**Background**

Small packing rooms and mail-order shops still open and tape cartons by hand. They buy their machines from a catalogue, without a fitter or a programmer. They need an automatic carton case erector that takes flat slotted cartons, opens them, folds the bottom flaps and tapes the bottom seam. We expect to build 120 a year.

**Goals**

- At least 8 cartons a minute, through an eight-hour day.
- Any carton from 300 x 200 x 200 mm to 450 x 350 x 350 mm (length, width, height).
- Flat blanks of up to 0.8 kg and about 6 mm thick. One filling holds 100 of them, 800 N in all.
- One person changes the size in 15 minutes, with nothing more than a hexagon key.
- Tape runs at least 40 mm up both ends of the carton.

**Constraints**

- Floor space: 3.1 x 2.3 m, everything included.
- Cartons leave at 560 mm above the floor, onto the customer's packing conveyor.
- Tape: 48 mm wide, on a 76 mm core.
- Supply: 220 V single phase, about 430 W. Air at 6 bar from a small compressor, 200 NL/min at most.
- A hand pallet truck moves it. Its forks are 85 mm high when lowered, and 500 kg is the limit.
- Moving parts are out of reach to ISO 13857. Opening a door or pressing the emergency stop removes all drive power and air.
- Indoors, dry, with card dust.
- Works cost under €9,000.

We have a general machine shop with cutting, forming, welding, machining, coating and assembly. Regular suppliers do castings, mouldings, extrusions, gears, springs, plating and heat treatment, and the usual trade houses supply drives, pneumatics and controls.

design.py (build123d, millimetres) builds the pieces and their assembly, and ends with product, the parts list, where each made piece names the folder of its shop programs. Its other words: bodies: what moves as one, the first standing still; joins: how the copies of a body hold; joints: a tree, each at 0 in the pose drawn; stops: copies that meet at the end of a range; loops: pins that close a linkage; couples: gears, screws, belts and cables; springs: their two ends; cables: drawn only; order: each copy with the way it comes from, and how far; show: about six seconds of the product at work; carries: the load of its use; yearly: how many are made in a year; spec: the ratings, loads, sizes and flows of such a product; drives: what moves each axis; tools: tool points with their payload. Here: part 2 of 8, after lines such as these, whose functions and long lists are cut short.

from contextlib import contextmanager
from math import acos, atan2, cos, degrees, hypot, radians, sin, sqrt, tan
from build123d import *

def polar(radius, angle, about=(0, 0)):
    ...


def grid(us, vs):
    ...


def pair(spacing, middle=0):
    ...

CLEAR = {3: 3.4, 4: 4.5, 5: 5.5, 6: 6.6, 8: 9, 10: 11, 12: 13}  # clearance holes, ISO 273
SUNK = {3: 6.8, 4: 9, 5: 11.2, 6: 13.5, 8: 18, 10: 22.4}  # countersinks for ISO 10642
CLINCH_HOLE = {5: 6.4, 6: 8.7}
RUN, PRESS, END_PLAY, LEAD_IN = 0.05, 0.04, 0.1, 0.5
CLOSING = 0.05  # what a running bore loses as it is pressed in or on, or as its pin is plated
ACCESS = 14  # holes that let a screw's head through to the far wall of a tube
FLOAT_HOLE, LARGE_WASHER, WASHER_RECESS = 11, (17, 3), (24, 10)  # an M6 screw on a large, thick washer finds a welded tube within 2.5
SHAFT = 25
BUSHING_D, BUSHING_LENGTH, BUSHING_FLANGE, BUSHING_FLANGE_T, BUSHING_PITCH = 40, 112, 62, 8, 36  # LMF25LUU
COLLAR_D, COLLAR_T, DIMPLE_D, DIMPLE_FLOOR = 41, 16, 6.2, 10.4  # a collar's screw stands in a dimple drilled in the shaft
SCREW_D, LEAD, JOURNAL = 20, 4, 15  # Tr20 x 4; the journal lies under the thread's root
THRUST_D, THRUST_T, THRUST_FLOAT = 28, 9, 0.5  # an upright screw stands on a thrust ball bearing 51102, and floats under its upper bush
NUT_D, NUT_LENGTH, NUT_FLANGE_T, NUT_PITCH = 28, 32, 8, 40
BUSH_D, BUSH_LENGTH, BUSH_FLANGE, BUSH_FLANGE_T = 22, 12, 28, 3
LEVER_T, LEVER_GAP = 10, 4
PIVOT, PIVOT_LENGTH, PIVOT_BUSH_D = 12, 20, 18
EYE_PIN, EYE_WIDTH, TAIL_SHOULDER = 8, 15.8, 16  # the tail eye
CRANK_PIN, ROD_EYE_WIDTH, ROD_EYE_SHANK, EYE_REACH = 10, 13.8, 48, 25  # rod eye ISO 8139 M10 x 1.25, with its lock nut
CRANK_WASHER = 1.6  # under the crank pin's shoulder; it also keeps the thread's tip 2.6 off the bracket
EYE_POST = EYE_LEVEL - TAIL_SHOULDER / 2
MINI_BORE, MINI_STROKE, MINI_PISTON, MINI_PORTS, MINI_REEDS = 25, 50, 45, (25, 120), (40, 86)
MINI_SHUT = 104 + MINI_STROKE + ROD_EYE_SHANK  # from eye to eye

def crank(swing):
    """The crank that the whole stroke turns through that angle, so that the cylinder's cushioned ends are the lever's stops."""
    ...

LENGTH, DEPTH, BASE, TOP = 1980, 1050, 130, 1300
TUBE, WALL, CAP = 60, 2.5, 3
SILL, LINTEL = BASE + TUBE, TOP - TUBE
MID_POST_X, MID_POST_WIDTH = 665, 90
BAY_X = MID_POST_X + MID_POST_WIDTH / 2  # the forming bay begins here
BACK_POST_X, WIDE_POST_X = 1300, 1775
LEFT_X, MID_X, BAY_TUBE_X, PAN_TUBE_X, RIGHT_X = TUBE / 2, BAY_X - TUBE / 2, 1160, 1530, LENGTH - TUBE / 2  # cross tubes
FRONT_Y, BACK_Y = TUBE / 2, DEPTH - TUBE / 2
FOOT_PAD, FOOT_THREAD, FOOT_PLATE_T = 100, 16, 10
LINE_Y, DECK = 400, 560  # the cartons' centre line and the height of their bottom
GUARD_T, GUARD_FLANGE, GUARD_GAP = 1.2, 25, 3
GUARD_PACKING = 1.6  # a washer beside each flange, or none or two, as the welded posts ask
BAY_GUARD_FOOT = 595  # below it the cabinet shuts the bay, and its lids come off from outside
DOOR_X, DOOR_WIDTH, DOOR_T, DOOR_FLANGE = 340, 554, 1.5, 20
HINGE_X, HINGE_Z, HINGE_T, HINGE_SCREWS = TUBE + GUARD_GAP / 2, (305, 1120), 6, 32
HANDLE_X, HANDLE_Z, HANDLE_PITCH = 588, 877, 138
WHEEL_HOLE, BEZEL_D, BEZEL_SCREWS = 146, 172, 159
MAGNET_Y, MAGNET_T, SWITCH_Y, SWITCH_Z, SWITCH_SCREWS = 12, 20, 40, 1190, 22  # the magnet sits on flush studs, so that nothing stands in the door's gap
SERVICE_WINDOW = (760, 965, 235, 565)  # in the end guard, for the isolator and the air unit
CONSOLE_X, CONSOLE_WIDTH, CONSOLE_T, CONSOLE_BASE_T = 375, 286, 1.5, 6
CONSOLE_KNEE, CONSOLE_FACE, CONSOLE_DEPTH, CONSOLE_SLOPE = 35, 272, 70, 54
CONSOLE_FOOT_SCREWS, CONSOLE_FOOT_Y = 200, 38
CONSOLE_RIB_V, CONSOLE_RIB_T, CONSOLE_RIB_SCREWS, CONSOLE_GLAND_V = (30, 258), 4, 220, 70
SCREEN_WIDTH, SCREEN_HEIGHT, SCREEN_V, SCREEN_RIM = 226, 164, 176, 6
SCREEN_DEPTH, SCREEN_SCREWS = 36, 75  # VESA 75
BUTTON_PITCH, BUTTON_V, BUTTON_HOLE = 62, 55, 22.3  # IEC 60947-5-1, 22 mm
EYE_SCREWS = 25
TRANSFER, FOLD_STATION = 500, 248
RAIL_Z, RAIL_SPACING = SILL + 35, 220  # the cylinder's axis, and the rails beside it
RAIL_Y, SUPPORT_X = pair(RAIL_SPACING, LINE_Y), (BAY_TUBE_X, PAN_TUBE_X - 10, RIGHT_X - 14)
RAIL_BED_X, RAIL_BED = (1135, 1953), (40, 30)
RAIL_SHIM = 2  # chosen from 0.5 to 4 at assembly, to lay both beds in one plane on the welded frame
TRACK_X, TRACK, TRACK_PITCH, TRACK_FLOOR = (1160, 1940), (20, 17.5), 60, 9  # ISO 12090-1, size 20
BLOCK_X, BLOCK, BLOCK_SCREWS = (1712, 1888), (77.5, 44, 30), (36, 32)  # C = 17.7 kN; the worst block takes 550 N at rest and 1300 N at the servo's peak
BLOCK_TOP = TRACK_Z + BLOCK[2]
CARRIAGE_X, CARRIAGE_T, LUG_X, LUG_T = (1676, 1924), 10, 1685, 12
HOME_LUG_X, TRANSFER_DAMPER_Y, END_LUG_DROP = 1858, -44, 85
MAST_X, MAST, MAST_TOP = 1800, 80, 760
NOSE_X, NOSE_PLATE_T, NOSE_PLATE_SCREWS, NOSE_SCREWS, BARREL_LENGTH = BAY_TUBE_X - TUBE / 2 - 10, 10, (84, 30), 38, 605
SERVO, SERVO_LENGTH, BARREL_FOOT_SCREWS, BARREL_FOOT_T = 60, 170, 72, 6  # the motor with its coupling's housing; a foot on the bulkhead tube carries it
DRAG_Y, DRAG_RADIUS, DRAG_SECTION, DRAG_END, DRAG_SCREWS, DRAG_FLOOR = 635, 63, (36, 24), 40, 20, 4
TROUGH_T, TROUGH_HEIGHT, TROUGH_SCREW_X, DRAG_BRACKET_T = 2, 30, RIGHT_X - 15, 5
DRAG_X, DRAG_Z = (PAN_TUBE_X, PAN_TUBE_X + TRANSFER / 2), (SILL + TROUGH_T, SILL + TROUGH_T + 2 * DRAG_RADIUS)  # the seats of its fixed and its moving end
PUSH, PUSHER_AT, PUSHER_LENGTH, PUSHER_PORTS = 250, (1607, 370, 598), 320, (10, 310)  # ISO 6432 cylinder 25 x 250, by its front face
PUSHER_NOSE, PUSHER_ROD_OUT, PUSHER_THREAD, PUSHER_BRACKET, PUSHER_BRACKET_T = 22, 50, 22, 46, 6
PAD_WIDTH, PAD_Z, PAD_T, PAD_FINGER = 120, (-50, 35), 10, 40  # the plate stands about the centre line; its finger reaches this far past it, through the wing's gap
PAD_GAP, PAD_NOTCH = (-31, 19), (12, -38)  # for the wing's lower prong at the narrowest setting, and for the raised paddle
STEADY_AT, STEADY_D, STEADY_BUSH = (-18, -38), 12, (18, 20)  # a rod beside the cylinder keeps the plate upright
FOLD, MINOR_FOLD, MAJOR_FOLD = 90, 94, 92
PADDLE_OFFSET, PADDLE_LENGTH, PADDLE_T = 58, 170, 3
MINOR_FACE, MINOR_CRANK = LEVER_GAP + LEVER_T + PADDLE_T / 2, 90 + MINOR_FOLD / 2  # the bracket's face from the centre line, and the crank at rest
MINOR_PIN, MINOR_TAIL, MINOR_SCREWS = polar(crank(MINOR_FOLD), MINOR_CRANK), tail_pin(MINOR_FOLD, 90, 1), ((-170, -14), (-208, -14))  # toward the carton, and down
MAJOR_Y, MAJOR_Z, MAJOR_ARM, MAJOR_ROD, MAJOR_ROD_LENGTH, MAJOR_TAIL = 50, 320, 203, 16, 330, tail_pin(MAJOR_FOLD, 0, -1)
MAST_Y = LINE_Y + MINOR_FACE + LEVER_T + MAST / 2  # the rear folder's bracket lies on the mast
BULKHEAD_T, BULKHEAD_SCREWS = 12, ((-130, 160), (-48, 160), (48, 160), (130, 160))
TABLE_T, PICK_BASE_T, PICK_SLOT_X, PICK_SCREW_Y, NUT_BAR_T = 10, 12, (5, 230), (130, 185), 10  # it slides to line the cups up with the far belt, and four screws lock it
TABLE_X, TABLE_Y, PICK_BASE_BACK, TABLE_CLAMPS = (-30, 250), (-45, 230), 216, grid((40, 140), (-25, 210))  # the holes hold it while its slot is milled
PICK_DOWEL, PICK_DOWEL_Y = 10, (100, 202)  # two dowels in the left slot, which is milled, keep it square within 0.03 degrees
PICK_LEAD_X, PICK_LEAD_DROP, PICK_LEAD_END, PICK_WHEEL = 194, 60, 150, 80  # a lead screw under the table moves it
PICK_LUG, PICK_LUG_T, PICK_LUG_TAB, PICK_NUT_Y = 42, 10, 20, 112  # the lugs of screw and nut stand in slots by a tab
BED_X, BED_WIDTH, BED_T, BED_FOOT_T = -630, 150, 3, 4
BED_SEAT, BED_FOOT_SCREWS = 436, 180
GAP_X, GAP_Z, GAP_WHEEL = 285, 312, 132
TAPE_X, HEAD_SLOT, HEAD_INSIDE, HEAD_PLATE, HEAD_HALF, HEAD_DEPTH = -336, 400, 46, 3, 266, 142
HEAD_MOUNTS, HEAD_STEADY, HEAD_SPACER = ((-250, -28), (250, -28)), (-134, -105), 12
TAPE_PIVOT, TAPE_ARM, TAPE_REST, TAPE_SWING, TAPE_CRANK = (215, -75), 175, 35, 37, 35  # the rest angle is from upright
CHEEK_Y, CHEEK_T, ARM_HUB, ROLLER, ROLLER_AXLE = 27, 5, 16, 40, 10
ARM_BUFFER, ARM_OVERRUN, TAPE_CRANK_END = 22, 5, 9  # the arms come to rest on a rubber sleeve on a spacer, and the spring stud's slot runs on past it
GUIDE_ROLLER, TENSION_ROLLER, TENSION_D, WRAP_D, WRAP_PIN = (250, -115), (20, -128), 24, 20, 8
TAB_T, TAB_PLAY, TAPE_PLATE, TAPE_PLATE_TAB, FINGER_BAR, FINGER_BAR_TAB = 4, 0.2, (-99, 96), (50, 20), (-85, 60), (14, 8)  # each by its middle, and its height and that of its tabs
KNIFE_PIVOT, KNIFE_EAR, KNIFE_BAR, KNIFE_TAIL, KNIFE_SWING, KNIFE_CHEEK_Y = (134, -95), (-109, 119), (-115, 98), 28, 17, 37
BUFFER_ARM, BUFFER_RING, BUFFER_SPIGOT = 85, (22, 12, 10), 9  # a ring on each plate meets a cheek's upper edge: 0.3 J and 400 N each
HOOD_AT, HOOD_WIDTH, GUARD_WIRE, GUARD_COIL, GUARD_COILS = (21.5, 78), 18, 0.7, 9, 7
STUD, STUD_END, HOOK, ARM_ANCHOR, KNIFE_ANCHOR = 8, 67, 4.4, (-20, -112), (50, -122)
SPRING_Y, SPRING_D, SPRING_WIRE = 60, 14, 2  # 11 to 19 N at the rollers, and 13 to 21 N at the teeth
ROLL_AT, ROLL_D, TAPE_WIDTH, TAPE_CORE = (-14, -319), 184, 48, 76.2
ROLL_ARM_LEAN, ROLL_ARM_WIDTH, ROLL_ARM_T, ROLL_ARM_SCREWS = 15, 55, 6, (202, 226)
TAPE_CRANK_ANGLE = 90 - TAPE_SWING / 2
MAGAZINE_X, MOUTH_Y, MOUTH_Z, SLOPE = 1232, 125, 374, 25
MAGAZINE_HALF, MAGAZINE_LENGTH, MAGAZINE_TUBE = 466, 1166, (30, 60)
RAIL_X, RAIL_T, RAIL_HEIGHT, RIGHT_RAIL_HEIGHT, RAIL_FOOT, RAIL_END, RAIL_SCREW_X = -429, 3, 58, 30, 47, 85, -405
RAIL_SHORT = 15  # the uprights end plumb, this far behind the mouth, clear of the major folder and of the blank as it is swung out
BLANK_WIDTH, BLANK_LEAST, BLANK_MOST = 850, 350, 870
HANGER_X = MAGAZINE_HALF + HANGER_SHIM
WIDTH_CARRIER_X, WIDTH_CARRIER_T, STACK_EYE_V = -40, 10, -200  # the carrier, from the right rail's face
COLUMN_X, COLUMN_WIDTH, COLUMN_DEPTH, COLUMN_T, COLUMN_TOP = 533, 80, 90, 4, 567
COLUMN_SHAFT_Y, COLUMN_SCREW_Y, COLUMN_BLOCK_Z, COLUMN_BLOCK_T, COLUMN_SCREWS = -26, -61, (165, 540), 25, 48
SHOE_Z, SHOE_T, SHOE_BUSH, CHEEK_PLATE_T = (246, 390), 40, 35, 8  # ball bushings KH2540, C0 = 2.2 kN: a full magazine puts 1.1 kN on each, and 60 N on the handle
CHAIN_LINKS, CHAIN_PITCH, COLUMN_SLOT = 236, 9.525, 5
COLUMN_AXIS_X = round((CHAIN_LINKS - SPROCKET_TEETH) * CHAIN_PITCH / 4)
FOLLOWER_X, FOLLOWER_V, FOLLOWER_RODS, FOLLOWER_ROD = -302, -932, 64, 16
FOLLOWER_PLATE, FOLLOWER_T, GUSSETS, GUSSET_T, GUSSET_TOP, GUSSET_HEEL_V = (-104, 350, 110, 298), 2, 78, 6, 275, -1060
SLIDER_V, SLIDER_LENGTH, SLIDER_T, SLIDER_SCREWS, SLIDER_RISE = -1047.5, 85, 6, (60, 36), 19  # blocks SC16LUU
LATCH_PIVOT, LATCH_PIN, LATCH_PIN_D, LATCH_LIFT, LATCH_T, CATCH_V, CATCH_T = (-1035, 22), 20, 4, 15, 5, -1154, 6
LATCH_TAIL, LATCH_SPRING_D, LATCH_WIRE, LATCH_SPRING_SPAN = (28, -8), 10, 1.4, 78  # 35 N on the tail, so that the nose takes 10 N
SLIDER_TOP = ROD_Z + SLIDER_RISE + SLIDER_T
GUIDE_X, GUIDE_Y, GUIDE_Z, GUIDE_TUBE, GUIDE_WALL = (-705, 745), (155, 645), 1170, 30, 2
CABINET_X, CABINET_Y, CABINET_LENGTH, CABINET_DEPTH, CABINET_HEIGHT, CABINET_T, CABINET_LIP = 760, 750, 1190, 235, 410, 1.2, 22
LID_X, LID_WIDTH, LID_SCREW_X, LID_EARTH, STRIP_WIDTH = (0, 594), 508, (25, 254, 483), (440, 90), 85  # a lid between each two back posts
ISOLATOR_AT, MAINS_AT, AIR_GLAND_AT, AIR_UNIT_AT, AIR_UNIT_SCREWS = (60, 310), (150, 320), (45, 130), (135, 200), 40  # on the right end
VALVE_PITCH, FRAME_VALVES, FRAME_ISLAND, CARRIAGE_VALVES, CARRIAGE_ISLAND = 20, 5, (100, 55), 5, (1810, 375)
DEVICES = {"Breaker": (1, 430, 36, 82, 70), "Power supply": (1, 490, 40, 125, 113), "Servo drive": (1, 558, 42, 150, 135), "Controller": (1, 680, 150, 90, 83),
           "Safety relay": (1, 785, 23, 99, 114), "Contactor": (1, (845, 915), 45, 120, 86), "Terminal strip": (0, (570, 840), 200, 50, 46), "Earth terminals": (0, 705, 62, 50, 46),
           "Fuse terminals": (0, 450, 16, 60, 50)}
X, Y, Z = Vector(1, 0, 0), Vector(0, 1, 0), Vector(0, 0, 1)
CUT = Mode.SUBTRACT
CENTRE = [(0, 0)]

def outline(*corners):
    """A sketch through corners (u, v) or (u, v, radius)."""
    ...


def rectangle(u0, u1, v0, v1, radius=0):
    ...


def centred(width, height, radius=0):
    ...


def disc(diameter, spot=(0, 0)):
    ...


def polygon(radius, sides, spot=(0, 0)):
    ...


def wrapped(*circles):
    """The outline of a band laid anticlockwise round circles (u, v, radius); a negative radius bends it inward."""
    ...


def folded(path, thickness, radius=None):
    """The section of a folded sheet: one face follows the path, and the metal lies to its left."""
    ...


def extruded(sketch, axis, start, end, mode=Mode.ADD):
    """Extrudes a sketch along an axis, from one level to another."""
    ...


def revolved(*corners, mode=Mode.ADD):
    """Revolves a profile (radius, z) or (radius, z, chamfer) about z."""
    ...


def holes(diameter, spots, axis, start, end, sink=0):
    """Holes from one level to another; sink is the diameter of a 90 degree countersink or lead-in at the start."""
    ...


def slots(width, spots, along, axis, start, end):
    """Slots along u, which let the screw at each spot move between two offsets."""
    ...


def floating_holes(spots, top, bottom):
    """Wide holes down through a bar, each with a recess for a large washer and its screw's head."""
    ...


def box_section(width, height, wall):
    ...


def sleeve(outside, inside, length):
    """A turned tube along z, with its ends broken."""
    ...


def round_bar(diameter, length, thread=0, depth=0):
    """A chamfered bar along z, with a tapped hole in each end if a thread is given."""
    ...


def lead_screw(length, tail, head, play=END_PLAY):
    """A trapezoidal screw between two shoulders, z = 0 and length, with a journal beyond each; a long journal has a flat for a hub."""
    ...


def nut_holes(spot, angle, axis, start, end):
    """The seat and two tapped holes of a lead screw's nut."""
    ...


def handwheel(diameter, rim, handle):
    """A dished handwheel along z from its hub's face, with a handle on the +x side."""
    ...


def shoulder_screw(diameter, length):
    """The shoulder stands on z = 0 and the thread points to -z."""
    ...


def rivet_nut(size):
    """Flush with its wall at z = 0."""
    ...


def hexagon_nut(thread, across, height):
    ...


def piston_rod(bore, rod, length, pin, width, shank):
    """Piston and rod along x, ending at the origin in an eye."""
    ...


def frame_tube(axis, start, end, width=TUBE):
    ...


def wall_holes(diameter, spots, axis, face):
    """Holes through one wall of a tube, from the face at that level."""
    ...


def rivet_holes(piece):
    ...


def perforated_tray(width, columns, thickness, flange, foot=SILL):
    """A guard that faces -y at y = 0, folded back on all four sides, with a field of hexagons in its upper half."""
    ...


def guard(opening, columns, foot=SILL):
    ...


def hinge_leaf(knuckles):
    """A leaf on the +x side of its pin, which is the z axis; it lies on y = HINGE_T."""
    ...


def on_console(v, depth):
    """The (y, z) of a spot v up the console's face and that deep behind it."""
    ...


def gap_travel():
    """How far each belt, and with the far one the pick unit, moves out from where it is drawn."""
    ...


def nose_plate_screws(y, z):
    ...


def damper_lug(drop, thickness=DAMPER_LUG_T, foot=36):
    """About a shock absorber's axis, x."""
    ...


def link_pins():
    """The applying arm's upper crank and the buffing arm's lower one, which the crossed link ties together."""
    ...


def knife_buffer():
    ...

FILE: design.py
def arm_buffer():
    """It stands square in the way of the upper cranks of the buffing arm's cheeks."""
    u, v = polar(TAPE_CRANK_END + ARM_BUFFER / 2, TAPE_CRANK_ANGLE - 90, link_pins()[0])
    return -u, v


def roll_arm_screws():
    return [polar(reach, 90 + ROLL_ARM_LEAN, ROLL_AT) for reach in ROLL_ARM_SCREWS]


def head_spacers():
    return [TAPE_PIVOT, (-TAPE_PIVOT[0], TAPE_PIVOT[1]), KNIFE_PIVOT, GUIDE_ROLLER, arm_buffer()]


def head_screws():
    return [*head_spacers(), TENSION_ROLLER]


def head_side():
    extruded(outline((-HEAD_HALF, -BED_T, 4), (-HEAD_HALF, -HEAD_DEPTH + 14, 20), (-120, -HEAD_DEPTH, 40), (HEAD_HALF, -HEAD_DEPTH, 14), (HEAD_HALF, -BED_T, 4)), "y", 0, HEAD_PLATE)
    holes(CLEAR[6], [*head_screws(), *HEAD_MOUNTS], "y", 0, HEAD_PLATE)
    holes(BUFFER_SPIGOT, [knife_buffer()], "y", 0, HEAD_PLATE)


def arm_hub(cheek_y):
    """Along z about its middle: the cheeks are pressed on up to its shoulders."""
    half, seat, bore = HEAD_INSIDE - 2 * END_PLAY, (ARM_HUB + PRESS) / 2, HEAD_SPACER / 2 + CLOSING
    with BuildPart() as part:
        revolved((bore, -half, 0.3), (seat, -half, LEAD_IN), (seat, -cheek_y), (10, -cheek_y), (10, cheek_y), (seat, cheek_y), (seat, half, LEAD_IN), (bore, half, 0.3))
    return part.part


def tabbed_plate(height, tab):
    """It stands between an arm's cheeks, with a tab in each."""
    extruded(centred(2 * (CHEEK_Y - END_PLAY), height, 2), "x", *pair(TAB_T))
    extruded(centred(2 * (CHEEK_Y + CHEEK_T) - 1, tab), "x", *pair(TAB_T))


def on_hood(along, out=0):
    """A spot along the width of the knife's hood and that far out from its inner face, about the knife's bar."""
    return polar(along, HOOD_AT[1] + 90, polar(HOOD_AT[0] + out, HOOD_AT[1]))


def guard_legs():
    """The tips of the guard spring's legs: one lies under the knife's lower edge, the other behind the hood."""
    beside = lambda spot, side: degrees(atan2(spot[1], spot[0]) + side * GUARD_WIRE / 2 / hypot(*spot))
    return (14, beside((6, -8), -1)), (27, beside(on_hood(HOOD_WIDTH / 2), 1))


def spring_stud(foot):
    """A sleeve on an M5 screw, from the face at that y, with a groove for a spring's hook."""
    length, (start, end) = STUD_END - foot, pair(3, SPRING_Y - foot)
    with BuildPart() as part:
        revolved((2.6, 0), (STUD / 2, 0), (STUD / 2, start), (3.4, start), (3.4, end), (STUD / 2, end), (STUD / 2, length), (2.6, length))
    return part.part


def spring_length(a, b):
    return hypot(a[0] - b[0], a[1] - b[1]) - 2 * HOOK


def on_slope(y, z):
    """The magazine's own (v, w) of a spot of the machine."""
    return polar(hypot(y - MOUTH_Y, z - MOUTH_Z), degrees(atan2(z - MOUTH_Z, y - MOUTH_Y)) + SLOPE)


def off_slope(v, w):
    """The follower's upright (y, z) of a spot (v, w) of the magazine."""
    return polar(hypot(v - FOLLOWER_V, w), degrees(atan2(w, v - FOLLOWER_V)) - SLOPE)


def shoe_screws(z):
    return grid((COLUMN_SHAFT_Y, COLUMN_SCREW_Y), [z + SHOE_T / 2])


def column():
    """The left column: a channel that is open toward +x."""
    half = COLUMN_WIDTH / 2
    extruded(folded([(half, 0), (-half, 0), (-half, -COLUMN_DEPTH), (half, -COLUMN_DEPTH)], COLUMN_T), "z", BASE, COLUMN_TOP)
    slots(CLEAR[5], column_screws(), pair(COLUMN_SLOT, COLUMN_X - COLUMN_AXIS_X), "y", -COLUMN_DEPTH, COLUMN_T - COLUMN_DEPTH)


def column_screws():
    return grid(pair(COLUMN_SCREWS - 8, 4), [z + COLUMN_BLOCK_T / 2 for z in COLUMN_BLOCK_Z])


def magazine_rail(height):
    """The left rail: its upright's inner face is x = 0, and its foot points to +x."""
    bend = 2 * RAIL_T + 4
    extruded(folded([(-RAIL_T, height), (-RAIL_T, 0), (RAIL_FOOT, 0)], RAIL_T), "y", RAIL_END - MAGAZINE_LENGTH, -RAIL_SHORT)
    extruded(outline((-RAIL_SHORT, bend), (-RAIL_SHORT, height), (-RAIL_SHORT - (height - bend) * tan(radians(SLOPE)), height)), "x", -RAIL_T, 0, CUT)
    extruded(rectangle(RAIL_T + 5, RAIL_FOOT, 3 - MAGAZINE_LENGTH, 0), "z", 0, RAIL_T)


def rail_screws():
    return grid([RAIL_SCREW_X], (-MAGAZINE_TUBE[0] / 2, MAGAZINE_TUBE[0] / 2 - MAGAZINE_LENGTH))


def magazine_beam(half, outward):
    extruded(box_section(*MAGAZINE_TUBE, WALL), "x", -half, half)
    for diameter, side in ((ACCESS, outward), (CLEAR[8], -outward)):
        wall_holes(diameter, grid(pair(FOLLOWER_RODS, FOLLOWER_X), [0]), "y", side * MAGAZINE_TUBE[0] / 2)
    rivet_holes("Mouth beam")


def width_collars():
    """The faces of the collars that end the narrowest and the widest setting."""
    flange = RAIL_X + WIDTH_CARRIER_X + WIDTH_CARRIER_T + BUSHING_FLANGE_T
    return flange + BLANK_LEAST - BUSHING_LENGTH, flange + BLANK_MOST


def width_dimples():
    return [HANGER_X + x + side * COLLAR_T / 2 for side, x in zip((-1, 1), width_collars())]


def slider_screws():
    return [s for x in pair(FOLLOWER_RODS) for s in grid(pair(SLIDER_SCREWS[1], x), pair(SLIDER_SCREWS[0], SLIDER_V))]


def gusset():
    front = SLIDER_V + SLIDER_LENGTH / 2 - 3
    extruded(outline(off_slope(GUSSET_HEEL_V, SLIDER_TOP), off_slope(front, SLIDER_TOP), (*off_slope(front, 15), 5), (-FOLLOWER_T, FOLLOWER_PLATE[2] - 30, 10), (-FOLLOWER_T, GUSSET_TOP), (-26, GUSSET_TOP, 6)),
             "x", *pair(GUSSET_T))


def latch_studs():
    """The (v, w) of the studs that the latch's spring is hooked on: on its tail, and above that on the gusset."""
    v, w = LATCH_PIVOT[0] + LATCH_TAIL[0], LATCH_PIVOT[1] + LATCH_TAIL[1]
    return (v, w), (v, w + LATCH_SPRING_SPAN)


def guide_tube(axis, start, end, size=GUIDE_TUBE):
    extruded(box_section(size, size, GUIDE_WALL), axis, start, end)


def tube_plug(size):
    with BuildPart() as part:
        extruded(centred(size, size, GUIDE_WALL + 2), "z", 0, 3)
        extruded(centred(*[size - 2 * GUIDE_WALL + PRESS] * 2, 2), "z", -12, 0)
    return part.part


def din_device(name):
    """A housing that faces +y, with the slot that grips the rail's lips in its back."""
    width, height, depth = DEVICES[name][2:]
    with BuildPart() as part:
        extruded(outline((3, -height / 2), (0.6 * depth, -height / 2), (0.6 * depth, -height / 4), (depth, -height / 4), (depth, height / 4), (0.6 * depth, height / 4), (0.6 * depth, height / 2), (3, height / 2)), "x", *pair(width))
        extruded(rectangle(6.5, 7.5, *pair(35)), "x", *pair(width), CUT)
        extruded(rectangle(0, 7.5, *pair(29)), "x", *pair(width), CUT)
    return part.part


def lip_screws(xs):
    return grid(xs, (CABINET_LIP / 2 + 2, CABINET_HEIGHT - CABINET_LIP / 2 - 2))


def lid_screws():
    return lip_screws([x + u for x in LID_X for u in LID_SCREW_X])


def strip_screws():
    return lip_screws([x + LID_WIDTH + 1 + STRIP_WIDTH / 2 for x in LID_X])


def back_sheet(width, screws):
    extruded(rectangle(0, width, 5, CABINET_HEIGHT - 5, 3), "y", 0, CABINET_T)
    holes(CLEAR[5], lip_screws(screws), "y", 0, CABINET_T)


def cabinet_end():
    extruded(centred(CABINET_DEPTH, CABINET_HEIGHT, 2 * CABINET_T).moved(Pos(CABINET_DEPTH / 2, CABINET_HEIGHT / 2)), "x", 0, 1.5)


def island_screws(valves, spot=(0, 0)):
    return grid(pair(VALVE_PITCH * valves + 16, spot[0]), [spot[1]])


def valve_island(valves):
    with BuildPart() as part:
        extruded(centred(VALVE_PITCH * valves + 30, 56, 2), "z", 0, 22)
        for k in range(valves):
            extruded(rectangle(*pair(18, VALVE_PITCH * (k - (valves - 1) / 2)), -40, 40, 2), "z", 22, 52)
        holes(CLEAR[5], island_screws(valves), "z", 0, 22)
    return part.part


def air_unit_screws():
    return grid(pair(AIR_UNIT_SCREWS, AIR_UNIT_AT[0]), [AIR_UNIT_AT[1]])


# ==== Pieces

# ---- Pieces that several units share

def make_screw_bush():
    bore = (JOURNAL + CLOSING) / 2
    with BuildPart() as part:
        revolved((bore, -BUSH_FLANGE_T, LEAD_IN), (BUSH_FLANGE / 2, -BUSH_FLANGE_T, LEAD_IN), (BUSH_FLANGE / 2, 0), ((BUSH_D + PRESS) / 2, 0),
                 ((BUSH_D + PRESS) / 2, BUSH_LENGTH, LEAD_IN), (bore, BUSH_LENGTH, LEAD_IN))
    return part.part


def make_thrust_washer():
    with BuildPart() as part:
        revolved((JOURNAL / 2 + 0.5, 0), (THRUST_D / 2, 0, 0.3), (THRUST_D / 2, 3), (12.5, 3), (12.5, 2.5), (JOURNAL / 2 + 0.5, 2.5))
    return part.part


def make_thrust_race():
    """Its shaft washer, with the ring of balls."""
    with BuildPart() as part:
        revolved((9, 2.5), (12.45, 2.5), (12.45, THRUST_T - 3), (THRUST_D / 2, THRUST_T - 3), (THRUST_D / 2, THRUST_T, 0.3), (JOURNAL / 2, THRUST_T), (JOURNAL / 2, THRUST_T - 3), (9, THRUST_T - 3))
    return part.part


def make_large_washer():
    with BuildPart() as part:
        extruded(disc(LARGE_WASHER[0]) - disc(6.4), "z", 0, LARGE_WASHER[1])
    return part.part


def make_stop_collar():
    bore = (SHAFT + RUN) / 2
    with BuildPart() as part:
        revolved((bore, 0, LEAD_IN), (COLLAR_D / 2, 0, LEAD_IN), (COLLAR_D / 2, COLLAR_T, LEAD_IN), (bore, COLLAR_T, LEAD_IN))
        holes(6, [(0, COLLAR_T / 2)], "x", COLLAR_D / 2, 0)
    return part.part


def make_pivot_bush():
    length, bore, outside = PIVOT_LENGTH - 2 * END_PLAY, (PIVOT + CLOSING) / 2, (PIVOT_BUSH_D + PRESS) / 2
    with BuildPart() as part:
        revolved((bore, END_PLAY, 0.3), (12, END_PLAY, 0.3), (12, LEVER_GAP), (outside, LEVER_GAP), (outside, END_PLAY + length, LEAD_IN), (bore, END_PLAY + length, 0.3))
    return part.part


def make_crank_spacer():
    return sleeve(15, CRANK_PIN + 0.1, EYE_REACH - ROD_EYE_WIDTH - 3 * END_PLAY)


def make_crank_washer():
    with BuildPart() as part:
        extruded(disc(16) - disc(8.4), "z", 0, CRANK_WASHER)
    return part.part


def make_eye_post():
    """It carries a cylinder's tail eye, so that the shoulder screw is loaded close to its seat."""
    return sleeve(18, 6, EYE_POST)


def make_ball_bushing():
    with BuildPart() as part:
        extruded(disc(BUSHING_FLANGE), "z", -BUSHING_FLANGE_T, 0)
        extruded(disc(BUSHING_D), "z", 0, BUSHING_LENGTH - BUSHING_FLANGE_T)
        holes(SHAFT + RUN, CENTRE, "z", -BUSHING_FLANGE_T, BUSHING_LENGTH, SHAFT + 1)
        holes(CLEAR[5], grid(pair(BUSHING_PITCH), pair(BUSHING_PITCH)), "z", -BUSHING_FLANGE_T, 0)
    return part.part


def make_lead_nut():
    with BuildPart() as part:
        extruded(centred(NUT_PITCH + 12, 30, 8), "z", -NUT_FLANGE_T, 0)
        extruded(disc(NUT_D), "z", 0, NUT_LENGTH - NUT_FLANGE_T)
        holes(SCREW_D + 0.1, CENTRE, "z", -NUT_FLANGE_T, NUT_LENGTH)
        holes(CLEAR[5], grid(pair(NUT_PITCH), [0]), "z", -NUT_FLANGE_T, 0)
    return part.part


def make_mini_cylinder():
    """About its tail eye, along x, with both throttles and two reed switches toward +z."""
    with BuildPart() as part:
        extruded(wrapped((0, 0, 9), (12, 0, 9)), "z", *pair(EYE_WIDTH))
        extruded(disc(30), "x", 14, 36)
        extruded(disc(27), "x", 36, 110)
        extruded(disc(30), "x", 110, 130)
        extruded(disc(22), "x", 130, 146)
        for port, reed in zip(MINI_PORTS, MINI_REEDS):
            extruded(disc(11, (port, 0)), "z", 12, 24)
            extruded(rectangle(reed, reed + 20, -3, 3), "z", 12, 19)
        holes(MINI_BORE, CENTRE, "x", MINI_PISTON, MINI_PISTON + 10 + MINI_STROKE)
        holes(10.1, CENTRE, "x", 100, 146)
        holes(EYE_PIN, CENTRE, "z", *pair(2 * EYE_WIDTH))
    return part.part


def make_mini_rod():
    return piston_rod(MINI_BORE, 10, MINI_SHUT - MINI_PISTON, CRANK_PIN, ROD_EYE_WIDTH, ROD_EYE_SHANK)

def make_pivot_screw():
    return shoulder_screw(PIVOT, PIVOT_LENGTH)


def make_pivot_nut():
    return hexagon_nut(10, 16, 5)


def make_crank_screw():
    return shoulder_screw(CRANK_PIN, EYE_REACH)


def make_tail_screw():
    return shoulder_screw(EYE_PIN, TAIL_SHOULDER)


def make_rivet_nut_m4():
    return rivet_nut(4)


def make_rivet_nut_m5():
    return rivet_nut(5)


def make_rivet_nut_m6():
    return rivet_nut(6)


def make_clinch_nut():
    with BuildPart() as part:
        revolved((2.5, -0.9), (CLINCH_HOLE[5] / 2, -0.9), (CLINCH_HOLE[5] / 2, 0), (4.35, 0), (4.35, 2), (2.5, 2))
    return part.part


def make_photo_eye():
    with BuildPart() as part:
        extruded(centred(33, 20, 2), "z", 0, 11)
        holes(3, grid(pair(EYE_SCREWS), [0]), "z", 0, 11)
    return part.part


# ---- Frame: each tube lies about its own axis

def make_front_base_rail():
    with BuildPart() as part:
        frame_tube("x", CAP, LENGTH - CAP)
        wall_holes(FOOT_THREAD + 2, grid([LEFT_X, RIGHT_X], [0]), "z", -TUBE / 2)
        rivet_holes("Front base rail")
    return part.part


def make_back_base_rail():
    with BuildPart() as part:
        frame_tube("x", CAP, LENGTH - CAP)
        wall_holes(FOOT_THREAD + 2, grid([LEFT_X, RIGHT_X], [0]), "z", -TUBE / 2)
    return part.part


def make_cross_tube():
    with BuildPart() as part:
        frame_tube("y", TUBE, DEPTH - TUBE)
    return part.part


def make_bulkhead_tube():
    with BuildPart() as part:
        frame_tube("y", TUBE, DEPTH - TUBE)
        rivet_holes("Bulkhead tube")
    return part.part


def make_bay_tube():
    with BuildPart() as part:
        frame_tube("y", TUBE, DEPTH - TUBE)
        rivet_holes("Bay tube")
    return part.part


def make_pan_tube():
    with BuildPart() as part:
        frame_tube("y", TUBE, DEPTH - TUBE)
        rivet_holes("Pan tube")
    return part.part


def make_end_tube():
    with BuildPart() as part:
        frame_tube("y", TUBE, DEPTH - TUBE)
        rivet_holes("End tube")
    return part.part


def make_bed_tube():
    with BuildPart() as part:
        frame_tube("y", TUBE, DEPTH - TUBE)
        rivet_holes("Bed tube")
    return part.part


def make_top_mid_tube():
    with BuildPart() as part:
        frame_tube("y", TUBE, DEPTH - TUBE)
        rivet_holes("Top mid tube")
    return part.part


def make_stringer():
    with BuildPart() as part:
        frame_tube("x", TUBE, BAY_X - TUBE)
        rivet_holes("Stringer")
    return part.part


def make_hinge_post():
    with BuildPart() as part:
        frame_tube("z", SILL, LINTEL)
        rivet_holes("Hinge post")
    return part.part


def make_guard_post():
    with BuildPart() as part:
        frame_tube("z", SILL, LINTEL)
        rivet_holes("Guard post")
    return part.part


def make_back_post():
    with BuildPart() as part:
        frame_tube("z", SILL, LINTEL)
        rivet_holes("Back post")
    return part.part


def make_corner_post():
    with BuildPart() as part:
        frame_tube("z", SILL, LINTEL)
        rivet_holes("Corner post")
    return part.part


def make_front_mid_post():
    with BuildPart() as part:
        frame_tube("z", SILL, LINTEL, MID_POST_WIDTH)
        rivet_holes("Front mid post")
    return part.part


def make_back_mid_post():
    with BuildPart() as part:
        frame_tube("z", SILL, LINTEL, MID_POST_WIDTH)
        rivet_holes("Back mid post")
    return part.part


def make_front_top_rail():
    with BuildPart() as part:
        frame_tube("x", CAP, BAY_X - CAP)
        for diameter, face in ((CLEAR[6], TUBE / 2), (ACCESS, -TUBE / 2)):
            wall_holes(diameter, grid(pair(CONSOLE_FOOT_SCREWS, CONSOLE_X), [CONSOLE_FOOT_Y - FRONT_Y]), "z", face)
        rivet_holes("Front top rail")
    return part.part


def make_back_top_rail():
    with BuildPart() as part:
        frame_tube("x", CAP, LENGTH - CAP)
    return part.part


def make_end_top_rail():
    with BuildPart() as part:
        frame_tube("y", CAP, DEPTH - TUBE)
    return part.part


def make_tube_cap():
    with BuildPart() as part:
        extruded(centred(TUBE, TUBE, WALL + 2), "z", 0, CAP)
    return part.part


def make_foot_plate():
    with BuildPart() as part:
        extruded(centred(44, 44, 4), "z", -FOOT_PLATE_T, 0)
        holes(FOOT_THREAD, CENTRE, "z", -FOOT_PLATE_T, 0)
    return part.part


def make_floor_pan():
    with BuildPart() as part:
        extruded(rectangle(0, RIGHT_X - PAN_TUBE_X - TUBE, 0, CABINET_Y - TUBE, 3), "z", -2, 0)
        extruded(rectangle(*pair(40, RIGHT_X - PAN_TUBE_X - TUBE), *pair(52, LINE_Y + TRANSFER_DAMPER_Y - TUBE), 3), "z", -2, 0, CUT)
    return part.part


def make_wide_post():
    width = LENGTH - TUBE - WIDE_POST_X
    with BuildPart() as part:
        extruded(folded([(0, 45), (0, 0), (width, 0), (width, 45)], 2.5), "z", SILL, TOP)
        holes(16, [(84, 1236)], "y", 0, WALL)
        holes(10, [(112, 215)], "y", 0, WALL)
    return part.part


def make_levelling_foot():
    with BuildPart() as part:
        revolve(Plane.XZ * outline((0, 0), (FOOT_PAD / 2, 0), (FOOT_PAD / 2, 9, 5), (18, 24, 6), (13, 33), (0, 33)), Axis.Z)
        extruded(polygon(13, 6), "z", 33, 45)
        extruded(disc(FOOT_THREAD), "z", 45, 165)
    return part.part


def make_foot_nut():
    return hexagon_nut(FOOT_THREAD, 24, 14.8)


# ---- Door and guards

def make_door():
    with BuildPart() as part:
        perforated_tray(DOOR_WIDTH, 11, DOOR_T, DOOR_FLANGE)
        holes(CLINCH_HOLE[5], [(x - DOOR_X, z) for x, z in door_hinge_screws(1)], "y", 0, DOOR_T)
        holes(CLEAR[6], grid([HANDLE_X - DOOR_X], pair(HANDLE_PITCH, HANDLE_Z)), "y", 0, DOOR_T)
        holes(WHEEL_HOLE, [(GAP_X - DOOR_X, GAP_Z)], "y", 0, DOOR_T)
        holes(CLEAR[4], bezel_screws((GAP_X - DOOR_X, GAP_Z)), "y", 0, DOOR_T)
        holes(4, grid([MAGNET_Y], pair(SWITCH_SCREWS, SWITCH_Z)), "x", DOOR_WIDTH / 2, DOOR_WIDTH / 2 - DOOR_T)
    return part.part


def door_hinge_screws(side):
    return [s for z in HINGE_Z for s in grid([HINGE_X + side * HINGE_SCREWS / 2], pair(HINGE_SCREWS, z))]


def bezel_screws(about):
    return [polar(BEZEL_SCREWS / 2, angle, about) for angle in (90, 210, 330)]


def make_wheel_bezel():
    with BuildPart() as part:
        extruded(disc(BEZEL_D) - disc(WHEEL_HOLE), "y", -5, 0)
        holes(4, bezel_screws((0, 0)), "y", 0, -5)
    return part.part


def make_back_guard():
    with BuildPart() as part:
        guard(BAY_X - MID_POST_WIDTH - TUBE, 11)
    return part.part


def make_bay_guard():
    with BuildPart() as part:
        guard(BACK_POST_X - TUBE / 2 - BAY_X, 11, BAY_GUARD_FOOT)
    return part.part


def make_wide_bay_guard():
    with BuildPart() as part:
        guard(RIGHT_X - BACK_POST_X - TUBE, 11, BAY_GUARD_FOOT)
    return part.part


def make_end_guard():
    y0, y1, z0, z1 = SERVICE_WINDOW
    with BuildPart() as part:
        guard(DEPTH - 2 * TUBE, 17)
        extruded(rectangle(y0 - DEPTH / 2, y1 - DEPTH / 2, z0, z1, 8), "y", 0, GUARD_T, CUT)
    return part.part


def make_packing_washer():
    with BuildPart() as part:
        extruded(disc(12) - disc(6.4), "z", 0, GUARD_PACKING)
    return part.part


def make_hinge_leaf():
    with BuildPart() as part:
        hinge_leaf([(-25, -10.1), (10.1, 25)])
        extruded(disc(5), "z", -11, 11)
    return part.part


def make_hinge_flap():
    with BuildPart() as part:
        hinge_leaf([(-10, 10)])
        holes(5.1, CENTRE, "z", -11, 11)
    return part.part


def make_door_handle():
    reach = HANDLE_PITCH / 2 + 9
    with BuildPart() as part:
        extruded(folded([(0, reach), (-48, reach), (-48, -reach), (0, -reach)], 18, 8), "x", -11, 11)
        fillet([e for f in part.faces().filter_by(Axis.X) for e in f.edges() if e.center().Y < -1], 5)
        holes(6, grid([0], pair(HANDLE_PITCH)), "y", 0, -14)
    return part.part


def make_door_switch():
    with BuildPart() as part:
        extruded(centred(26, 50, 3), "x", -32, 0)
        holes(CLEAR[4], grid([0], pair(SWITCH_SCREWS)), "x", -32, 0)
    return part.part


def make_door_magnet():
    with BuildPart() as part:
        extruded(rectangle(4, SWITCH_Y - 13, -25, 25, 3), "x", 0, -MAGNET_T)
        holes(CLEAR[4], grid([MAGNET_Y], pair(SWITCH_SCREWS)), "x", 0, -MAGNET_T)
    return part.part


def make_magnet_stud():
    with BuildPart() as part:
        revolved((0, 0), (2, 0), (2, 30, LEAD_IN), (0, 30))
    return part.part


def make_magnet_nut():
    with BuildPart() as part:
        add(hexagon_nut(4, 7, 3.2))
        extruded(disc(6.6) - disc(4), "z", 3.2, 5)
    return part.part


# ---- Console: about the middle of its lower front edge

def make_console_shell():
    face = Plane((0, 0, CONSOLE_KNEE), X, (0, *polar(1, CONSOLE_SLOPE + 90)))
    path = [on_console(CONSOLE_FACE, CONSOLE_DEPTH), on_console(CONSOLE_FACE, 0), (0, CONSOLE_KNEE), (0, 0)]
    with BuildPart() as part:
        extruded(folded(path, CONSOLE_T, 4), "x", *pair(CONSOLE_WIDTH - 2 * CONSOLE_T))
        with BuildSketch(face):
            with Locations((0, SCREEN_V)):
                Rectangle(SCREEN_WIDTH - 2 * SCREEN_RIM + 1, SCREEN_HEIGHT - 2 * SCREEN_RIM + 1)
            with Locations((0, BUTTON_V)), GridLocations(BUTTON_PITCH, 0, 4, 1):
                Circle(BUTTON_HOLE / 2)
        extrude(amount=-CONSOLE_T, mode=CUT)
    return part.part


def make_console_side():
    heel = on_console(0, CONSOLE_DEPTH)
    with BuildPart() as part:
        extruded(outline((0, 0), (heel[0] - heel[1] / tan(radians(CONSOLE_SLOPE)), 0), on_console(CONSOLE_FACE, CONSOLE_DEPTH),
                         (*on_console(CONSOLE_FACE, 0), 4 + CONSOLE_T), (0, CONSOLE_KNEE, 4 + CONSOLE_T)), "x", *pair(CONSOLE_T))
    return part.part


def make_console_base():
    with BuildPart() as part:
        extruded(rectangle(*pair(CONSOLE_WIDTH - 2 * CONSOLE_T), CONSOLE_T, TUBE), "z", 0, CONSOLE_BASE_T)
        holes(6, grid(pair(CONSOLE_FOOT_SCREWS), [CONSOLE_FOOT_Y]), "z", 0, CONSOLE_BASE_T)
    return part.part


def make_console_rib():
    with BuildPart() as part:
        extruded(centred(CONSOLE_WIDTH - 2 * CONSOLE_T, 16), "z", 0, CONSOLE_RIB_T)
        holes(4, grid(pair(CONSOLE_RIB_SCREWS), [0]), "z", 0, CONSOLE_RIB_T)
    return part.part


def make_console_back():
    with BuildPart() as part:
        extruded(rectangle(*pair(CONSOLE_WIDTH), 12, CONSOLE_FACE, 2), "z", -CONSOLE_T, 0)
        holes(CLEAR[4], grid(pair(CONSOLE_RIB_SCREWS), CONSOLE_RIB_V), "z", -CONSOLE_T, 0)
        holes(16.2, [(0, CONSOLE_GLAND_V)], "z", -CONSOLE_T, 0)
    return part.part


def make_touchscreen():
    with BuildPart() as part:
        extruded(centred(SCREEN_WIDTH, SCREEN_HEIGHT, 4), "z", 0, 4)
        extruded(centred(SCREEN_WIDTH - 2 * SCREEN_RIM, SCREEN_HEIGHT - 2 * SCREEN_RIM), "z", -SCREEN_DEPTH, 0)
        extruded(centred(SCREEN_WIDTH - 16, SCREEN_HEIGHT - 16), "z", 4, 3.4, CUT)
        holes(4, grid(pair(SCREEN_SCREWS), [0]), "z", -SCREEN_DEPTH, 9 - SCREEN_DEPTH)
    return part.part


def make_screen_strap():
    """Its legs bear on the inside of the shell, and its screws draw the screen's rim against the outside."""
    half, back = SCREEN_WIDTH / 2 + 4, -SCREEN_DEPTH - 2
    with BuildPart() as part:
        extruded(folded([(-half, -CONSOLE_T), (-half, back), (half, back), (half, -CONSOLE_T)], 2), "y", *pair(50))
        holes(CLEAR[4], grid(pair(SCREEN_SCREWS), [0]), "z", back, -SCREEN_DEPTH)
    return part.part


def push_button(cap, height):
    with BuildPart() as part:
        revolve(Plane.XZ * outline((0, -42), (11, -42), (11, 0), (14.5, 0), (14.5, 6), (12, 6), (12, 8), (cap / 2, 8), (cap / 2, height, 3), (0, height)), Axis.Z)
    return part.part


def make_push_button():
    return push_button(26, 13)


def make_emergency_stop():
    return push_button(34, 18)


def make_button_nut():
    return hexagon_nut(22, 28, 6)


def make_cable_gland():
    with BuildPart() as part:
        revolved((5, -8), (8, -8), (8, 0), (7.6, 0), (7.6, 5.5), (10.6, 5.5), (10.6, 25, 3), (5, 25))
        extruded(polygon(19 / sqrt(3), 6) - disc(10), "z", 0, 3.5)
    return part.part


def make_gland_nut():
    return hexagon_nut(16, 22, 5)


# ---- Transfer

def track_screws(y=0):
    return grid(range(TRACK_X[0] + TRACK_PITCH // 2, TRACK_X[1], TRACK_PITCH), [y])


def track_section(play=0):
    """The rail stands on z = 0; the block's balls run in its waist."""
    width, height = TRACK
    half = [(width / 2, 0), (width / 2, 6), (width / 2 - 2.5, 8.5), (width / 2 - 2.5, 11), (width / 2, 13.5), (width / 2, height + play)]
    return outline(*[(y + play, z) for y, z in half], *[(-y - play, z) for y, z in half[::-1]])


def make_rail_shim():
    with BuildPart() as part:
        extruded(centred(30, RAIL_BED[0], 3) - disc(FLOAT_HOLE), "z", 0, RAIL_SHIM)
    return part.part


def make_rail_bed():
    """The rail lies on z = 0, over the screws that hold the bed."""
    width, height = RAIL_BED
    with BuildPart() as part:
        extruded(rectangle(*pair(width), -height, 0), "x", *RAIL_BED_X)
        floating_holes(grid(SUPPORT_X, [0]), 0, -height)
        holes(5, track_screws(), "z", 0, -16)
    return part.part


def make_transfer_rail():
    with BuildPart() as part:
        extruded(track_section(), "x", *TRACK_X)
        holes(6, track_screws(), "z", 0, TRACK[1])
        holes(9.5, track_screws(), "z", TRACK_FLOOR, TRACK[1])
    return part.part


def bushing_block(bore, width, length, height, top, screws, thread):
    """A ball bushing in its aluminium block, about its bore along x."""
    with BuildPart() as part:
        extruded(outline((-width / 2, top), (-width / 2, top - 0.7 * height), (-width / 3, top - height), (width / 3, top - height), (width / 2, top - 0.7 * height), (width / 2, top)), "x", *pair(length))
        holes(bore + RUN, CENTRE, "x", *pair(length), bore + 1)
        holes(thread, grid(pair(screws[0]), pair(screws[1])), "z", top, top - 2 * thread - 2)
    return part.part


def make_carriage_block():
    """About the foot of its rail, with an end cap and wiper at each end."""
    length, width, top = BLOCK
    with BuildPart() as part:
        extruded(rectangle(*pair(width), 4.6, top), "x", *pair(50.5))
        extruded(rectangle(*pair(width - 1), 4.6, top - 0.5, 2), "x", *pair(length))
        extruded(track_section(RUN), "x", *pair(length), CUT)
        holes(5, grid(pair(BLOCK_SCREWS[0]), pair(BLOCK_SCREWS[1])), "z", top, top - 7)
    return part.part


def block_screws(rails=RAIL_Y):
    return [s for x, y in grid(BLOCK_X, rails) for s in grid(pair(BLOCK_SCREWS[0], x), pair(BLOCK_SCREWS[1], y))]


def make_carriage_plate():
    with BuildPart() as part:
        extruded(rectangle(CARRIAGE_X[0] - 3, CARRIAGE_X[1] + 3, *pair(RAIL_SPACING + 84, LINE_Y), 6), "z", 0, CARRIAGE_T)
        holes(CLEAR[5], block_screws(), "z", 0, CARRIAGE_T)
        holes(5, island_screws(CARRIAGE_VALVES, CARRIAGE_ISLAND), "z", CARRIAGE_T, 0)
        holes(60, [(MAST_X, MAST_Y)], "z", 0, CARRIAGE_T)
    return part.part


def make_carriage_lug():
    with BuildPart() as part:
        extruded(outline((-56, BLOCK_TOP - RAIL_Z), (-56, -18, 4), (-6.5, -18), (-6.5, 6.5, 6.4), (6.5, 6.5, 6.4), (6.5, -18), (56, -18, 4), (56, BLOCK_TOP - RAIL_Z)), "x", 0, LUG_T)
    return part.part


def make_mast():
    with BuildPart() as part:
        extruded(box_section(MAST, MAST, WALL), "z", BLOCK_TOP + CARRIAGE_T, MAST_TOP)
        rivet_holes("Mast")
    return part.part


def guide_slot():
    front, rear = (y + end for y, end in zip(PICK_DOWEL_Y, gap_travel()))
    return wrapped(*[(PICK_SLOT_X[0], y, (PICK_DOWEL + RUN) / 2) for y in (front - 1, rear + 1)])


def make_pick_table():
    """Its upper face is masked from the powder, and greased."""
    front, rear = (y + end for y, end in zip(PICK_SCREW_Y, gap_travel()))
    with BuildPart() as part:
        extruded(rectangle(*TABLE_X, *TABLE_Y, 6), "z", 0, TABLE_T)
        extruded(guide_slot(), "z", 0, TABLE_T, CUT)
        holes(CLEAR[6], TABLE_CLAMPS, "z", TABLE_T, 0)
        extruded(wrapped((PICK_SLOT_X[1], front + 1, 5), (PICK_SLOT_X[1], rear - 1, 5)), "z", 0, TABLE_T, CUT)
        extruded(rectangle(*pair(PICK_LUG + 3, PICK_LEAD_X), PICK_NUT_Y + gap_travel()[0] - 5, PICK_NUT_Y + PICK_LUG_T + gap_travel()[1] + 5, 3), "z", 0, TABLE_T, CUT)
        extruded(rectangle(*pair(PICK_LUG_TAB + TAB_PLAY, PICK_LEAD_X), *pair(2 * PICK_LUG_T, TABLE_Y[0])), "z", 0, TABLE_T, CUT)
    return part.part


def pick_lug(seat, tab):
    """About the lead screw's axis, y: it hangs under a plate at that height, with a tab in it."""
    half = PICK_LUG / 2
    extruded(outline((-half, -30, 10), (half, -30, 10), (half, seat), (-half, seat)), "y", 0, PICK_LUG_T)
    extruded(rectangle(*pair(PICK_LUG_TAB), seat, seat + tab), "y", 0, PICK_LUG_T)


def make_screw_lug():
    with BuildPart() as part:
        pick_lug(PICK_LEAD_DROP - TABLE_T, TABLE_T - 2)
        holes(BUSH_D, CENTRE, "y", 0, PICK_LUG_T)
    return part.part


def make_nut_lug():
    with BuildPart() as part:
        pick_lug(PICK_LEAD_DROP, PICK_BASE_T - 2)
        nut_holes((0, 0), 90, "y", 0, PICK_LUG_T)
    return part.part


def make_pick_screw():
    return lead_screw(PICK_LEAD_END - TABLE_Y[0] - PICK_LUG_T - BUSH_FLANGE_T, BUSH_FLANGE_T + BUSH_LENGTH + 32, 4)


def make_pick_handwheel():
    """Its dial counts the turns, and is set to read the carton's width."""
    with BuildPart() as part:
        add(handwheel(PICK_WHEEL, 18, 30))
        extruded(disc(40), "z", 33, 45)
        with BuildSketch(Plane.XY.offset(45)), PolarLocations(16, 20):
            Rectangle(4, 0.6)
        extrude(amount=-0.3, mode=CUT)
    return part.part


def make_pick_dowel():
    return round_bar(PICK_DOWEL, 20)


def make_nut_bar():
    with BuildPart() as part:
        extruded(rectangle(-12, 12, PICK_SCREW_Y[0] - 14, PICK_SCREW_Y[1] + 14, 5), "z", -NUT_BAR_T, 0)
        holes(8, grid([0], PICK_SCREW_Y), "z", 0, -NUT_BAR_T)
    return part.part


def make_end_lug():
    return damper_lug(END_LUG_DROP)


def make_nose_plate():
    low = BASE + TUBE / 2 - RAIL_Z
    with BuildPart() as part:
        extruded(outline((-62, low - 28, 5), (56, low - 28, 5), (56, low + 30, 5), (32, 32, 5), (-62, 32, 12)), "x", 0, NOSE_PLATE_T)
        holes(35.3, CENTRE, "x", 0, NOSE_PLATE_T)
        holes(CLEAR[6], grid(pair(NOSE_SCREWS), pair(NOSE_SCREWS)) + nose_plate_screws(0, low), "x", 0, NOSE_PLATE_T)
        holes(14, [(TRANSFER_DAMPER_Y, 0)], "x", 0, NOSE_PLATE_T)
    return part.part


def make_transfer_cylinder():
    foot, seat, tail = MID_X - NOSE_X, SILL - RAIL_Z, -BARREL_LENGTH - SERVO_LENGTH
    with BuildPart() as part:
        extruded(centred(50, 50, 9), "x", -BARREL_LENGTH, 0)
        extruded(centred(54, 54, 5), "x", -33, 0)
        extruded(centred(SERVO, SERVO, 6), "x", tail, -BARREL_LENGTH)
        extruded(disc(18, (tail + 25, 0)), "y", SERVO / 2, SERVO / 2 + 15)
        extruded(rectangle(*pair(24, foot), *pair(BARREL_FOOT_SCREWS + 16), 3), "z", seat, seat + BARREL_FOOT_T)
        extruded(rectangle(*pair(24, foot), -16, 16), "z", seat, -24)
        extruded(disc(35), "x", 0, 20)
        holes(40, CENTRE, "x", -45, -45 - TRANSFER - 11)
        holes(20.1, CENTRE, "x", -46, 20)
        holes(6, grid(pair(NOSE_SCREWS), pair(NOSE_SCREWS)), "x", 0, -16)
        holes(CLEAR[6], grid([foot], pair(BARREL_FOOT_SCREWS)), "z", seat, seat + BARREL_FOOT_T)
    return part.part


def make_transfer_rod():
    piston = NOSE_X - LUG_X - 45.5
    with BuildPart() as part:
        extruded(disc(39.9), "x", piston - 10, piston)
        extruded(disc(20), "x", piston, -9)
        extruded(disc(12), "x", -9, 24)
    return part.part


def make_rod_nut():
    return hexagon_nut(12, 18, 6)


def make_trough():
    half = DRAG_SECTION[0] / 2 + 2 * TROUGH_T + 2
    with BuildPart() as part:
        extruded(folded([(-half, TROUGH_HEIGHT), (-half, 0), (half, 0), (half, TROUGH_HEIGHT)], TROUGH_T), "x", DRAG_X[0] - DRAG_END, TROUGH_SCREW_X + 10)
        holes(CLEAR[5], grid([*pair(DRAG_SCREWS, DRAG_X[0]), TROUGH_SCREW_X], [0]), "z", 0, TROUGH_T)
    return part.part


def make_chain_bracket():
    """It stands on the carriage's rear edge; about the seat of the chain's moving end."""
    back = LINE_Y + RAIL_SPACING / 2 + 36 - DRAG_Y
    with BuildPart() as part:
        extruded(folded([(back, BLOCK_TOP + CARRIAGE_T - DRAG_Z[1]), (back, -DRAG_BRACKET_T), (DRAG_SECTION[0] / 2, -DRAG_BRACKET_T)], DRAG_BRACKET_T), "x", *pair(DRAG_END))
        holes(5, grid(pair(DRAG_SCREWS), [0]), "z", 0, -DRAG_BRACKET_T)
    return part.part


def make_energy_chain_end():
    width, height = DRAG_SECTION
    with BuildPart() as part:
        extruded(rectangle(*pair(width), 0, height) - rectangle(*pair(width - 2 * DRAG_FLOOR), DRAG_FLOOR, height), "x", *pair(DRAG_END))
        holes(CLEAR[5], grid(pair(DRAG_SCREWS), [0]), "z", DRAG_FLOOR, 0, SUNK[5])
    return part.part


# ---- Pusher: about its cylinder's front face, with the barrel along +x

def make_pusher_bracket():
    """It slants forward from the mast, out of the way of the wing at the narrowest setting; an ear beside the raised paddle takes the steady bush."""
    thickness, face, mast = PUSHER_BRACKET_T, MAST_Y - MAST / 2 - PUSHER_AT[1], MAST_X - PUSHER_AT[0]
    (near, far), foot, edge = pair(34, STEADY_AT[0]), STEADY_AT[1] - 17, -PUSHER_BRACKET / 2
    with BuildPart() as part:
        extruded(folded([(mast, face), (mast - MAST / 2 - 5, face), (-thickness, 34), (-thickness, near)], thickness), "z", *pair(PUSHER_BRACKET))
        extruded(outline((near, edge), (near, foot, 10), (far, foot, 10), (far + 16, edge)), "x", -thickness, 0)
        holes(PUSHER_NOSE + 0.3, CENTRE, "x", -thickness, 0)
        holes(STEADY_BUSH[0], [STEADY_AT], "x", -thickness, 0)
    return part.part


def make_pusher_cylinder():
    with BuildPart() as part:
        extruded(disc(PUSHER_NOSE), "x", -PUSHER_THREAD, 0)
        extruded(disc(27), "x", 0, PUSHER_LENGTH)
        for port in PUSHER_PORTS:
            extruded(disc(30), "x", *pair(20, port))
            extruded(disc(11, (port, 0)), "z", -12, -24)
        extruded(rectangle(*pair(20, PUSH + 30), -3, 3), "z", -12, -19)
        holes(MINI_BORE, CENTRE, "x", 30, 41 + PUSH)
        holes(10.1, CENTRE, "x", -PUSHER_THREAD, 31)
    return part.part


def make_pusher_rod():
    with BuildPart() as part:
        extruded(disc(10), "x", -PUSHER_ROD_OUT, PUSH + 31)
        extruded(disc(MINI_BORE - 0.1), "x", *pair(10, PUSH + 35.5))
    return part.part


def make_nose_nut():
    return hexagon_nut(PUSHER_NOSE, 32, 11)


def make_pusher_pad():
    """It bears on the carton's bottom crease and on the wall above it, on both sides of the centre line."""
    middle, (bottom, top), (low, high), (notch, crown) = LINE_Y - PUSHER_AT[1], PAD_Z, PAD_GAP, PAD_NOTCH
    near, far = pair(PAD_WIDTH, middle)
    with BuildPart() as part:
        extruded(outline((near, bottom, 5), (middle - notch / 2, bottom, 2), (middle - notch / 2, crown, 3), (middle + notch / 2, crown, 3), (middle + notch / 2, bottom, 2), (far, bottom, 5), (far, low, 5),
                         (middle - 2, low, 3), (middle - 2, high, 3), (middle + PAD_FINGER, high, 5), (middle + PAD_FINGER, top, 5), (near, top, 10)), "x", 0, PAD_T)
        holes(10, CENTRE, "x", PAD_T, 0)
        holes(CLEAR[6], [STEADY_AT], "x", 0, PAD_T, SUNK[6])
    return part.part


def make_steady_rod():
    return round_bar(STEADY_D, PUSH + PUSHER_ROD_OUT - PAD_T + STEADY_BUSH[1], 6, 16)


def make_steady_bush():
    """Its bore is wide, since the rod only keeps the plate from turning."""
    outside, length, bore = (STEADY_BUSH[0] + PRESS) / 2, STEADY_BUSH[1], STEADY_D / 2 + 0.15
    with BuildPart() as part:
        revolved((bore, -3, 0.3), (11, -3, 0.3), (11, 0), (outside, 0), (outside, length - 3, LEAD_IN), (bore, length - 3, 0.3))
    return part.part


def make_pad_nut():
    return hexagon_nut(10, 16, 5)


# ---- Flap folders: each about its pivot, the z axis, above the face of its bracket

def make_bulkhead():
    low = MAJOR_Z + MAJOR_TAIL[1] - 15
    half = [(30, low), (100, low, 15), (150, BASE + 10, 10), (150, SILL, 6), (105, 260), (105, BED_SEAT, 3)]
    with BuildPart() as part:
        extruded(outline(*half, *[(-c[0], *c[1:]) for c in half[::-1]], (-30, RAIL_Z + 33, 6), (30, RAIL_Z + 33, 6)), "x", 0, BULKHEAD_T)
        extruded(rectangle(-26, 26, 290, 405, 10), "x", 0, BULKHEAD_T, CUT)
        holes(CLEAR[6], BULKHEAD_SCREWS, "x", 0, BULKHEAD_T)
        holes(10, grid(pair(2 * MAJOR_Y), [MAJOR_Z]), "x", BULKHEAD_T, 0)
        holes(CLEAR[6], grid(pair(2 * (MAJOR_Y + MAJOR_TAIL[0])), [MAJOR_Z + MAJOR_TAIL[1]]), "x", 0, BULKHEAD_T, SUNK[6])
        holes(6, grid([BULKHEAD_T / 2], pair(BED_FOOT_SCREWS)), "z", BED_SEAT, BED_SEAT - 16)
    return part.part


def make_major_arm():
    """Along +x, with the crank to one side; the other arm is this one turned over. It ends in a cradle, so that only the rod meets the carton."""
    pin = polar(crank(MAJOR_FOLD), MAJOR_FOLD / 2 - FOLD)
    with BuildPart() as part:
        extruded(disc(36), "z", *pair(LEVER_T))
        extruded(rectangle(0, MAJOR_ARM, -14, 14, 2) - disc(MAJOR_ROD + 0.2, (MAJOR_ARM, 0)), "z", *pair(LEVER_T))
        extruded(wrapped((0, 0, 15), (*pin, 11)), "z", *pair(LEVER_T))
        holes(PIVOT_BUSH_D, CENTRE, "z", *pair(LEVER_T))
        holes(8, [pin], "z", *pair(LEVER_T))
    return part.part


def make_major_rod():
    return round_bar(MAJOR_ROD, MAJOR_ROD_LENGTH)


def make_minor_bracket():
    with BuildPart() as part:
        extruded(outline((14, -14, 13), (14, 14, 12), (MINOR_TAIL[0] - 15, MINOR_TAIL[1] + 18, 8), (MINOR_TAIL[0] - 15, -28, 8), (-140, -28, 30), (-60, -14, 30)), "z", -LEVER_T, 0)
        holes(10, CENTRE, "z", 0, -LEVER_T)
        holes(CLEAR[6], [MINOR_TAIL], "z", -LEVER_T, 0, SUNK[6])
        holes(CLEAR[6], MINOR_SCREWS, "z", 0, -LEVER_T)
    return part.part


def make_minor_lever():
    with BuildPart() as part:
        extruded(wrapped((0, 0, 15), (*MINOR_PIN, 11)), "z", LEVER_GAP, LEVER_GAP + LEVER_T)
        holes(PIVOT_BUSH_D, CENTRE, "z", LEVER_GAP, LEVER_GAP + LEVER_T)
        holes(8, [MINOR_PIN], "z", LEVER_GAP, LEVER_GAP + LEVER_T)
    return part.part


def make_paddle():
    """A blade on the lever's face; raised, its straight edge turns the flap 4 degrees past square."""
    edge, tip = PADDLE_OFFSET, PADDLE_LENGTH
    with BuildPart() as part:
        extruded(outline((-14, -18, 12), (edge, 0, 4), (edge, tip, 10), (edge - 20, tip, 8), (20, 36, 30), (-14, 14, 12)), "z", *pair(PADDLE_T, MINOR_FACE))
        holes(PIVOT_BUSH_D + 0.5, CENTRE, "z", *pair(PADDLE_T, MINOR_FACE))
    return part.part


def make_folder_spacer():
    return round_bar(18, BED_WIDTH / 2 - BED_T - MINOR_FACE - LEVER_T, 6, 16)
